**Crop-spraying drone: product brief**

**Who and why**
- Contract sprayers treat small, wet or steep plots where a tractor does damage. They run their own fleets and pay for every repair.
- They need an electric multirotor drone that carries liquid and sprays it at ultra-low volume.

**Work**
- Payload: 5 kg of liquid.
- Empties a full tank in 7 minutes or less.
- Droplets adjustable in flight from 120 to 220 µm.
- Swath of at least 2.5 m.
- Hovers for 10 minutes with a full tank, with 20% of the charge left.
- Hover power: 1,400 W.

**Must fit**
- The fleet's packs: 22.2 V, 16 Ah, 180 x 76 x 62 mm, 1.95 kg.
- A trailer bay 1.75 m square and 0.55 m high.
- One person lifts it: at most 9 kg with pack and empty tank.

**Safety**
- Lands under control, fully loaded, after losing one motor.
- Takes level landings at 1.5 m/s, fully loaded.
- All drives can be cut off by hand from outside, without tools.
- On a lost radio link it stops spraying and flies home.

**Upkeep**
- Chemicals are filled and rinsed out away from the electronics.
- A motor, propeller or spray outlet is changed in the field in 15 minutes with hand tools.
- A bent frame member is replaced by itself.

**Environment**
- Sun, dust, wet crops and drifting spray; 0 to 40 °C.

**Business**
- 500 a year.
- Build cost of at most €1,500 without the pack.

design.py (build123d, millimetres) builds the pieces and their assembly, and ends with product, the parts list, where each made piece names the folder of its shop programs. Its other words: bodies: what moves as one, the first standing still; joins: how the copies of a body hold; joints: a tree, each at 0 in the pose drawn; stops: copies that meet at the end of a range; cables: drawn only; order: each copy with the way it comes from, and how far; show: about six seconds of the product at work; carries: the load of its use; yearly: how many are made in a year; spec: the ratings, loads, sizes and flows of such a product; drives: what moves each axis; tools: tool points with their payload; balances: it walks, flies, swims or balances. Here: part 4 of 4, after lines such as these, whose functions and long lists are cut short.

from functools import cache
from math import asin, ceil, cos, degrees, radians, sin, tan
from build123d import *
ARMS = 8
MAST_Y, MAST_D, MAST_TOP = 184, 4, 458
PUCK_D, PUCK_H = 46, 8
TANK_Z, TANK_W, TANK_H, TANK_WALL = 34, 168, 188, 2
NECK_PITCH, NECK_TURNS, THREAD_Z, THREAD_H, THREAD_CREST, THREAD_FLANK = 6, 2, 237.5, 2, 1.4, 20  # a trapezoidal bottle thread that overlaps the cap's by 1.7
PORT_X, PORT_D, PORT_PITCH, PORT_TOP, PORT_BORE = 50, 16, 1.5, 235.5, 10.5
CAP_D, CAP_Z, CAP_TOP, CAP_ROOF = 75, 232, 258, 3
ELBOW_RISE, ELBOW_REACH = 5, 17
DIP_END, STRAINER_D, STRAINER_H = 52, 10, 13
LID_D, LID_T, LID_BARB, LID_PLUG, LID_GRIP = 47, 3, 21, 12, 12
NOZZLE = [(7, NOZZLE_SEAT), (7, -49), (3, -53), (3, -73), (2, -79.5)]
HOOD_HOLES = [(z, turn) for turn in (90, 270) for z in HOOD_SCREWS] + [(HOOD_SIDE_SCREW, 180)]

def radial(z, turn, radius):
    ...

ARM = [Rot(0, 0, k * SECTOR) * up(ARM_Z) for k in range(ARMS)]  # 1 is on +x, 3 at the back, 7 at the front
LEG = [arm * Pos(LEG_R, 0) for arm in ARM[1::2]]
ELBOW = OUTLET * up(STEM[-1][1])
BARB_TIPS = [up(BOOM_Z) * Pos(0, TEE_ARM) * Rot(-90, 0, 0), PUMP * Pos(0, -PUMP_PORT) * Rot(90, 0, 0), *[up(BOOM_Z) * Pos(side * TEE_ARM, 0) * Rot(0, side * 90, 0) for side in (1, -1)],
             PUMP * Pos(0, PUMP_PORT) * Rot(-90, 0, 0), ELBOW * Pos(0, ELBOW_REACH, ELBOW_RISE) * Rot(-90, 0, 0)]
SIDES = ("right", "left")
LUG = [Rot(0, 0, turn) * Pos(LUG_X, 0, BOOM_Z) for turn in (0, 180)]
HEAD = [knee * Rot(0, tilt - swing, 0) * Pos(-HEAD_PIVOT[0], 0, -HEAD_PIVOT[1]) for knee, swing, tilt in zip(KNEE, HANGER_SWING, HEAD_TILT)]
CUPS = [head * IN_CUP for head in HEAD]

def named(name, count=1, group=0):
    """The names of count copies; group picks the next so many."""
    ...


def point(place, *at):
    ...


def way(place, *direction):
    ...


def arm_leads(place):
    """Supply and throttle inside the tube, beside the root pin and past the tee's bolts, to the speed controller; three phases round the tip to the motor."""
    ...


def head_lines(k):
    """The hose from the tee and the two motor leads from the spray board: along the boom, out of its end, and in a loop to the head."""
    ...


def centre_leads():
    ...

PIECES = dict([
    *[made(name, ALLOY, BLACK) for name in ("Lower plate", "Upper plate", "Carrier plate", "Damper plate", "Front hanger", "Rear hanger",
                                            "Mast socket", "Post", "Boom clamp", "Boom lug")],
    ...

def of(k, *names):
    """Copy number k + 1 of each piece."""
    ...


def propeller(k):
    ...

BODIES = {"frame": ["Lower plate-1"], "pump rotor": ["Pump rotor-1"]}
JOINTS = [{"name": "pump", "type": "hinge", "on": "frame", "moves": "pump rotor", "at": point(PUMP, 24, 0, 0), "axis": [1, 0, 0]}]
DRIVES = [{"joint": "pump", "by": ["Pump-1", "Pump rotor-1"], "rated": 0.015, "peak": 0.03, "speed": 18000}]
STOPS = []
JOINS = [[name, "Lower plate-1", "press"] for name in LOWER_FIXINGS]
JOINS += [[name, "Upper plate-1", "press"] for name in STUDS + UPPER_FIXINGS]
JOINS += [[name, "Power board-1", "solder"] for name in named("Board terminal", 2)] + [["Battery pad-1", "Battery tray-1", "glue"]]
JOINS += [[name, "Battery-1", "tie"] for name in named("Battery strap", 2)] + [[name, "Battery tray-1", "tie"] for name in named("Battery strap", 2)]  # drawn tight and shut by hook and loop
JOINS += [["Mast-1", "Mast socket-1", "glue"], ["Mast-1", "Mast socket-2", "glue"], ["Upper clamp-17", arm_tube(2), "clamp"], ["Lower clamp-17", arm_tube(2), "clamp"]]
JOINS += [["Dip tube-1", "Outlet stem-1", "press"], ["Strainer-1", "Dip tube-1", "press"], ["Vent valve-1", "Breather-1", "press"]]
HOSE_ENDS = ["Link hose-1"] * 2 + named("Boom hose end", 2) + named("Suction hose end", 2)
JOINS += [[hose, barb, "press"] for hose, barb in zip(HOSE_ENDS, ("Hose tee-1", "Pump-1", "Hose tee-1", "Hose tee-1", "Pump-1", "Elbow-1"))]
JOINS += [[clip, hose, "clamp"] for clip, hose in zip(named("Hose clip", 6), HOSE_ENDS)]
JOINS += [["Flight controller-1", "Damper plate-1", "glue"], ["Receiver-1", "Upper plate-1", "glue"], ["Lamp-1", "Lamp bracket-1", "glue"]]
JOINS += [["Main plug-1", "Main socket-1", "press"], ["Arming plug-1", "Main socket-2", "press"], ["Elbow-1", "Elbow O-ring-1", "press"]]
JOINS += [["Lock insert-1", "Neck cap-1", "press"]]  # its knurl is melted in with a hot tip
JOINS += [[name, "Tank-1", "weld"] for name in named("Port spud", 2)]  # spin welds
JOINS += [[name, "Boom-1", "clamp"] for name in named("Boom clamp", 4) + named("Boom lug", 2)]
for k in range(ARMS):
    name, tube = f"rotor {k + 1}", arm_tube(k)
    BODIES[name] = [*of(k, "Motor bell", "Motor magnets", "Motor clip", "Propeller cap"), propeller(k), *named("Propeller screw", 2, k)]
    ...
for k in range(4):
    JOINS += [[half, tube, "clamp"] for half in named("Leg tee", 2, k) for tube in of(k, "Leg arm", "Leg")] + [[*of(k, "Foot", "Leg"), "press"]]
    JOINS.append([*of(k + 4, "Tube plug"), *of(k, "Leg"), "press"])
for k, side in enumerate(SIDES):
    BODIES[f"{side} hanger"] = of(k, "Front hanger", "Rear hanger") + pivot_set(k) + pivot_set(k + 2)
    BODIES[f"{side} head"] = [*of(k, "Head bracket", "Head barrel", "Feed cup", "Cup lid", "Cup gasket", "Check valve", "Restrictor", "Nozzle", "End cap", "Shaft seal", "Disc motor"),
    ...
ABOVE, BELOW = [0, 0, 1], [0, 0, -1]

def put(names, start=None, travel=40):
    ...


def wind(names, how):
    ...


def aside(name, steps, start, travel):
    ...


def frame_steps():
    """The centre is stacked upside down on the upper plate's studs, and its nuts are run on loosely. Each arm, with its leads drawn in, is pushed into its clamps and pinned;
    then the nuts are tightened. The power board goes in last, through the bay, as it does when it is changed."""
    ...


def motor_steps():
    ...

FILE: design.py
def leg_steps():
    steps = []
    for k, place in enumerate(LEG):
        (one, other), this, that = named("Leg tee", 2, k), way(place, 0, 1, 0), way(place, 0, -1, 0)
        leg = [put(of(k, "Leg")), put(of(k + 4, "Tube plug"), BELOW, 12), put(of(k, "Foot"), BELOW, 45)]
        steps += [put([other], that), put(named("Tee bolt", 2, k), that), *aside(f"leg {k + 1}", leg, BELOW, 60), put([one], this), put(named("Tee nut", 2, k), this),
                  put(named("Tee screw", 2, 2 * k), that, 20), put(named("Tee screw", 2, 2 * k + 1), this, 20)]
    return steps


def clip_step(k, outward=1):
    return put(of(k, "Hose clip"), way(BARB_TIPS[k], 0, 0, outward), 10)


def hose_steps(k):
    return [put([HOSE_ENDS[k]], way(BARB_TIPS[k], 0, 0, 1), 12), clip_step(k)]


def carrier_steps():
    rear = [0, 1, 0]
    pump = [put(["Link hose-1"]), clip_step(0, -1), clip_step(1, -1), put(["Pump-1", "Pump rotor-1"], rear, 12), put(["Hose tee-1"], [0, -1, 0], 12),
            *hose_steps(2), *hose_steps(3), *hose_steps(4)]
    return aside("carrier", [
        put(["Carrier plate-1"]), put(named("Boom clamp", 2), ABOVE), put(["Boom-1"], ABOVE), put(named("Boom grommet", 2), rear, 8), put(named("Boom clamp", 2, 1), ABOVE),
        put(named("Boom bolt", 4), ABOVE), put(named("Boom nut", 4), BELOW), put(["Pump pad-1"], ABOVE), *aside("pump", pump, rear, 130), put(named("Pump screw", 2), ABOVE),
        put(named("Pump nut", 2), BELOW), put(["Neck spacer-1"], BELOW), put(["Neck cap-1"], BELOW), put(["Lock insert-1"], rear, 10), put(["Neck gasket-1"], BELOW),
        put(["Backing ring-1"], BELOW), put(named("Neck sealing washer", 4), BELOW), put(named("Neck bolt", 4), BELOW),
        put(named("Neck nut", 4), ABOVE),
    ], BELOW, 320) + [put(named("Carrier screw", 4), BELOW)]


def head_steps(k):
    """The end cap and its motor are screwed into the loose barrel. The leads, drawn in through their seals, are plugged on after that, and the barrel goes into the hood without turning."""
    head, rear, front = HEAD[k], [0, 1, 0], [0, -1, 0]
    top, under, cup_top, cup_under = way(head, 0, 0, 1), way(head, 0, 0, -1), way(CUPS[k], 0, 0, 1), way(CUPS[k], 0, 0, -1)
    drive = [put(of(k, "End cap")), put(of(k, "End O-ring"), top), put(of(k, "Shaft seal"), under), put(of(k, "Disc motor", "Disc rotor"), top),
             put(named("End sealing washer", 2, k), under), put(named("Disc motor screw", 2, k), under), put(of(k, "Set collar"), under), put(of(k, "Collar screw"), way(head, 1, 0, 0), 6)]
    barrel = [put(of(k, "Head barrel")), *aside(f"{SIDES[k]} drive", drive, under, 45), put(of(k, "Disc motor plug"), top, 22)]
    under_valve, over_valve = named("Seat gasket", 2, k)
    screws = [put([name], way(head * radial(z, turn, 0), 0, 0, 1), 15) for name, (z, turn) in zip(named("Hood screw", 5, k), HOOD_HOLES)]
    lid = [put(of(k, "Cup lid")), put(of(k, "Cup gasket"), cup_under)]
    steps = [put(of(k, "Head bracket")), put(of(k + 2, "Stop pin"), rear), put(of(k, "Feed cup"), cup_top), put(of(k, "Nozzle"), cup_under, 14),
             *[put([name], cup_top) for name in (*of(k, "Restrictor"), under_valve, *of(k, "Check valve"), over_valve)], *aside(f"{SIDES[k]} lid", lid, cup_top, 20),
             put(of(k, "Head hose end"), cup_top, 14), put(named("Lead seal", 2, k), under), *aside(f"{SIDES[k]} barrel", barrel, under, 60), *screws,
             *[put([name], under) for name in of(k, "Disc", "Wave washer", "Disc nut")]]
    fronts, rears = zip(named("Friction washer", 2, k), named("Friction washer", 2, k + 2))
    screws = of(k, "Pivot screw") + of(k + 2, "Pivot screw")
    hanger = [put(of(k, "Front hanger")), put(screws, front), put(list(fronts), rear), *aside(f"{SIDES[k]} head", steps, rear, 60),
              *aside(f"{SIDES[k]} lug", [put(of(k, "Boom lug")), put(of(k, "Stop pin"), rear), put(of(k, "Lug screw"), ABOVE)], rear, 40), put(list(rears), rear), put(of(k, "Rear hanger"), rear),
              put(of(k, "Pivot nut") + of(k + 2, "Pivot nut"), rear)]
    return aside(f"{SIDES[k]} sprayer", hanger, way(LUG[k], 1, 0, 0), 20) + [put(of(k, "Boom bush"), way(LUG[k], 1, 0, 0), 10)]


def tank_steps():
    dip = [put(["Outlet stem-1"]), put(["Elbow O-ring-1"], ABOVE, 8), put(["Port gasket-2"], BELOW), put(["Dip tube-1"], BELOW, 20), put(["Strainer-1"], BELOW, 20)]
    tank = [put(["Tank-1"]), put(named("Port spud", 2), ABOVE), put(["Port gasket-1"], ABOVE), *aside("breather", [put(["Breather-1"]), put(["Vent valve-1"], BELOW, 10)], ABOVE, 20),
            *aside("dip tube", dip, ABOVE, 220), put(named("Union nut", 2), ABOVE)]
    return [{"group": "tank", "steps": tank}, {**put(["@tank"], BELOW, 24), "lead": NECK_PITCH, "at": [0, 0, CAP_Z]}, put(["Lock screw-1"], [0, 1, 0], 12),
            *aside("elbow", [put(["Elbow-1"]), *hose_steps(5)], ABOVE, 10), wind(["Pull ring-1"], "tied")]


def finishing_steps():
    """As before each flight, battery and canopy go on while the drives are dead, and the arming plug goes in last, from below."""
    mast = [put(["Mast socket-2"]), put(["Antenna-1"], ABOVE), put(named("Antenna screw", 2), BELOW), put(["Mast-1"], BELOW)]
    return [put(["Spray board-1"], ABOVE), put(named("Spray board screw", 6), ABOVE), put(named("Damper", 4), ABOVE, 6), put(["Damper plate-1"], ABOVE, 6),
            put(["Flight controller-1", "Receiver-1"], ABOVE), put(["Battery tray-1"], ABOVE), put(named("Tray screw", 4), ABOVE), put(["Battery pad-1"], ABOVE),
            put(["Upper clamp-17"], ABOVE), put(["Mast socket-1"], ABOVE), put(["Lower clamp-17"], BELOW), put(named("Mast bolt", 2), ABOVE), put(named("Mast nut", 2), BELOW),
            *aside("mast", mast, ABOVE, 20), put([propeller(k) for k in range(ARMS)], ABOVE), put(named("Propeller cap", ARMS), ABOVE), put(named("Propeller screw", 16), ABOVE),
            put(["Battery-1"], ABOVE, 80), wind(named("Battery strap", 2), "threaded"), put(["Main plug-1"], ABOVE),
            {"put": ["Canopy-1"], "path": [[0, 0, 105], [0, -300, 0]]}, put(named("Thumb screw", 4), ABOVE, 10), put(["Arming plug-1"], BELOW, 15)]


def running(rotors, discs=0, pump=0):
    return {**{f"rotor {k + 1}": rotors for k in range(ARMS)}, "right disc": discs, "left disc": discs, "pump": pump}


product = {
    "name": "Eight-rotor crop spraying drone",
    "yearly": 500,
    "pieces": PIECES,
    "bodies": BODIES,
    "joins": JOINS,
    "joints": JOINTS,
    "stops": STOPS,
    # A rotor lifts 15 N at 4750 rpm with 0.29 N m, and 28 N at 6500 rpm with 0.54: 1.8 times the full weight. A disc takes 0.004 N m at full flow and speed.
    "drives": DRIVES,

    "tools": [{"on": "Tank-1", "at": [0, 0, TANK_Z + TANK_H / 2], "payload_kg": 5}],
    "balances": True,
    #   From there an XT30 and a 16 AWG pair (27 A peak) run in each arm to bullets at its 40 A speed controller, and three phases from a plug to the motor. Rotors have no brake or encoder.
    #   An 18 AWG pair on VH plugs, fused with 10 A, feeds the spray board: 1.3 A at work, 4.5 A with all three motors at their peak.
    # 12 V, three rails of 3 A from a converter each: pump 0.45 A (1.2 peak, fuse T 0.63 A), right and left disc 0.7 A (2.8 peak, fuse T 1 A), so a jammed motor drops out alone.
    #   The controller pulses a transistor for each, which sets its speed and runs it up over a second; 22 AWG pairs, those of the discs through the boom to a plug on the motor.
    #   These are threaded with bare contacts, which are then clipped into their plugs.
    # 5 V, 1 A, from the spray board to the flight controller in the lead that brings its three spray signals back; the controller feeds receiver, antenna and lamp, a lead each.
    # Throttle: a ten-core lead from the controller to the power board, and a two-core lead from there to a plug at each speed controller. A coaxial lead reaches each aerial.
    # Stop: the arming plug, outside under the rear of the plates, cuts every drive. A guarded radio switch disarms the rotors, and another stops the spray.
    #   On a lost link or a low pack the controller stops the spray, holds its position, then flies home by satellite and lands; without a fix it comes straight down under power. Once landed, it stops the rotors.
    # Liquid: strainer, dip tube, elbow, suction hose, pump, tee, a hose in each half of the boom, check valve, restrictor, nozzle, disc; 0.4 l/min a head at 0.4 bar,
    "cables": [*[cable for place in ARM for cable in arm_leads(place)], *head_lines(0), *head_lines(1), *centre_leads()],
    "order": [*frame_steps(), *motor_steps(), *carrier_steps(), *head_steps(0), *head_steps(1), *leg_steps(), *tank_steps(), *finishing_steps()],
    "show": [{"move": {"right swing": -32, "left swing": -41, "right tilt": 20, "left tilt": 22}, "seconds": 1},
             {"move": {"right swing": 0, "left swing": 0, "right tilt": 0, "left tilt": 0}, "seconds": 1},
             {"move": running(720), "seconds": 1.2},
             {"move": running(3600, 2880, 1440), "seconds": 3, "steady": True}],
    "carries": [{"on": ["Tank-1"], "newtons": 50}],
    "spec": {"grams": 7000,
             "size": [None, None, MAST_TOP + PUCK_H], "volts": 22.2, "watts": 1400,
             "loads": [{"on": "Neck cap-1", "newtons": 200, "way": BELOW}],
             "flows": [{"of": "water", "bar": 0.2, "in": [PORT_X, 0, DIP_END - STRAINER_H + 1], "out": point(ELBOW, 0, ELBOW_REACH - 1, ELBOW_RISE), "bore": 3},
                       *[{"of": "water", "bar": 1.4, "in": point(cup, 0, 0, LID_BARB - 1), "out": point(cup, 0, 0, NOZZLE[-1][1] + 1), "bore": 1.4} for cup in CUPS]]},
}
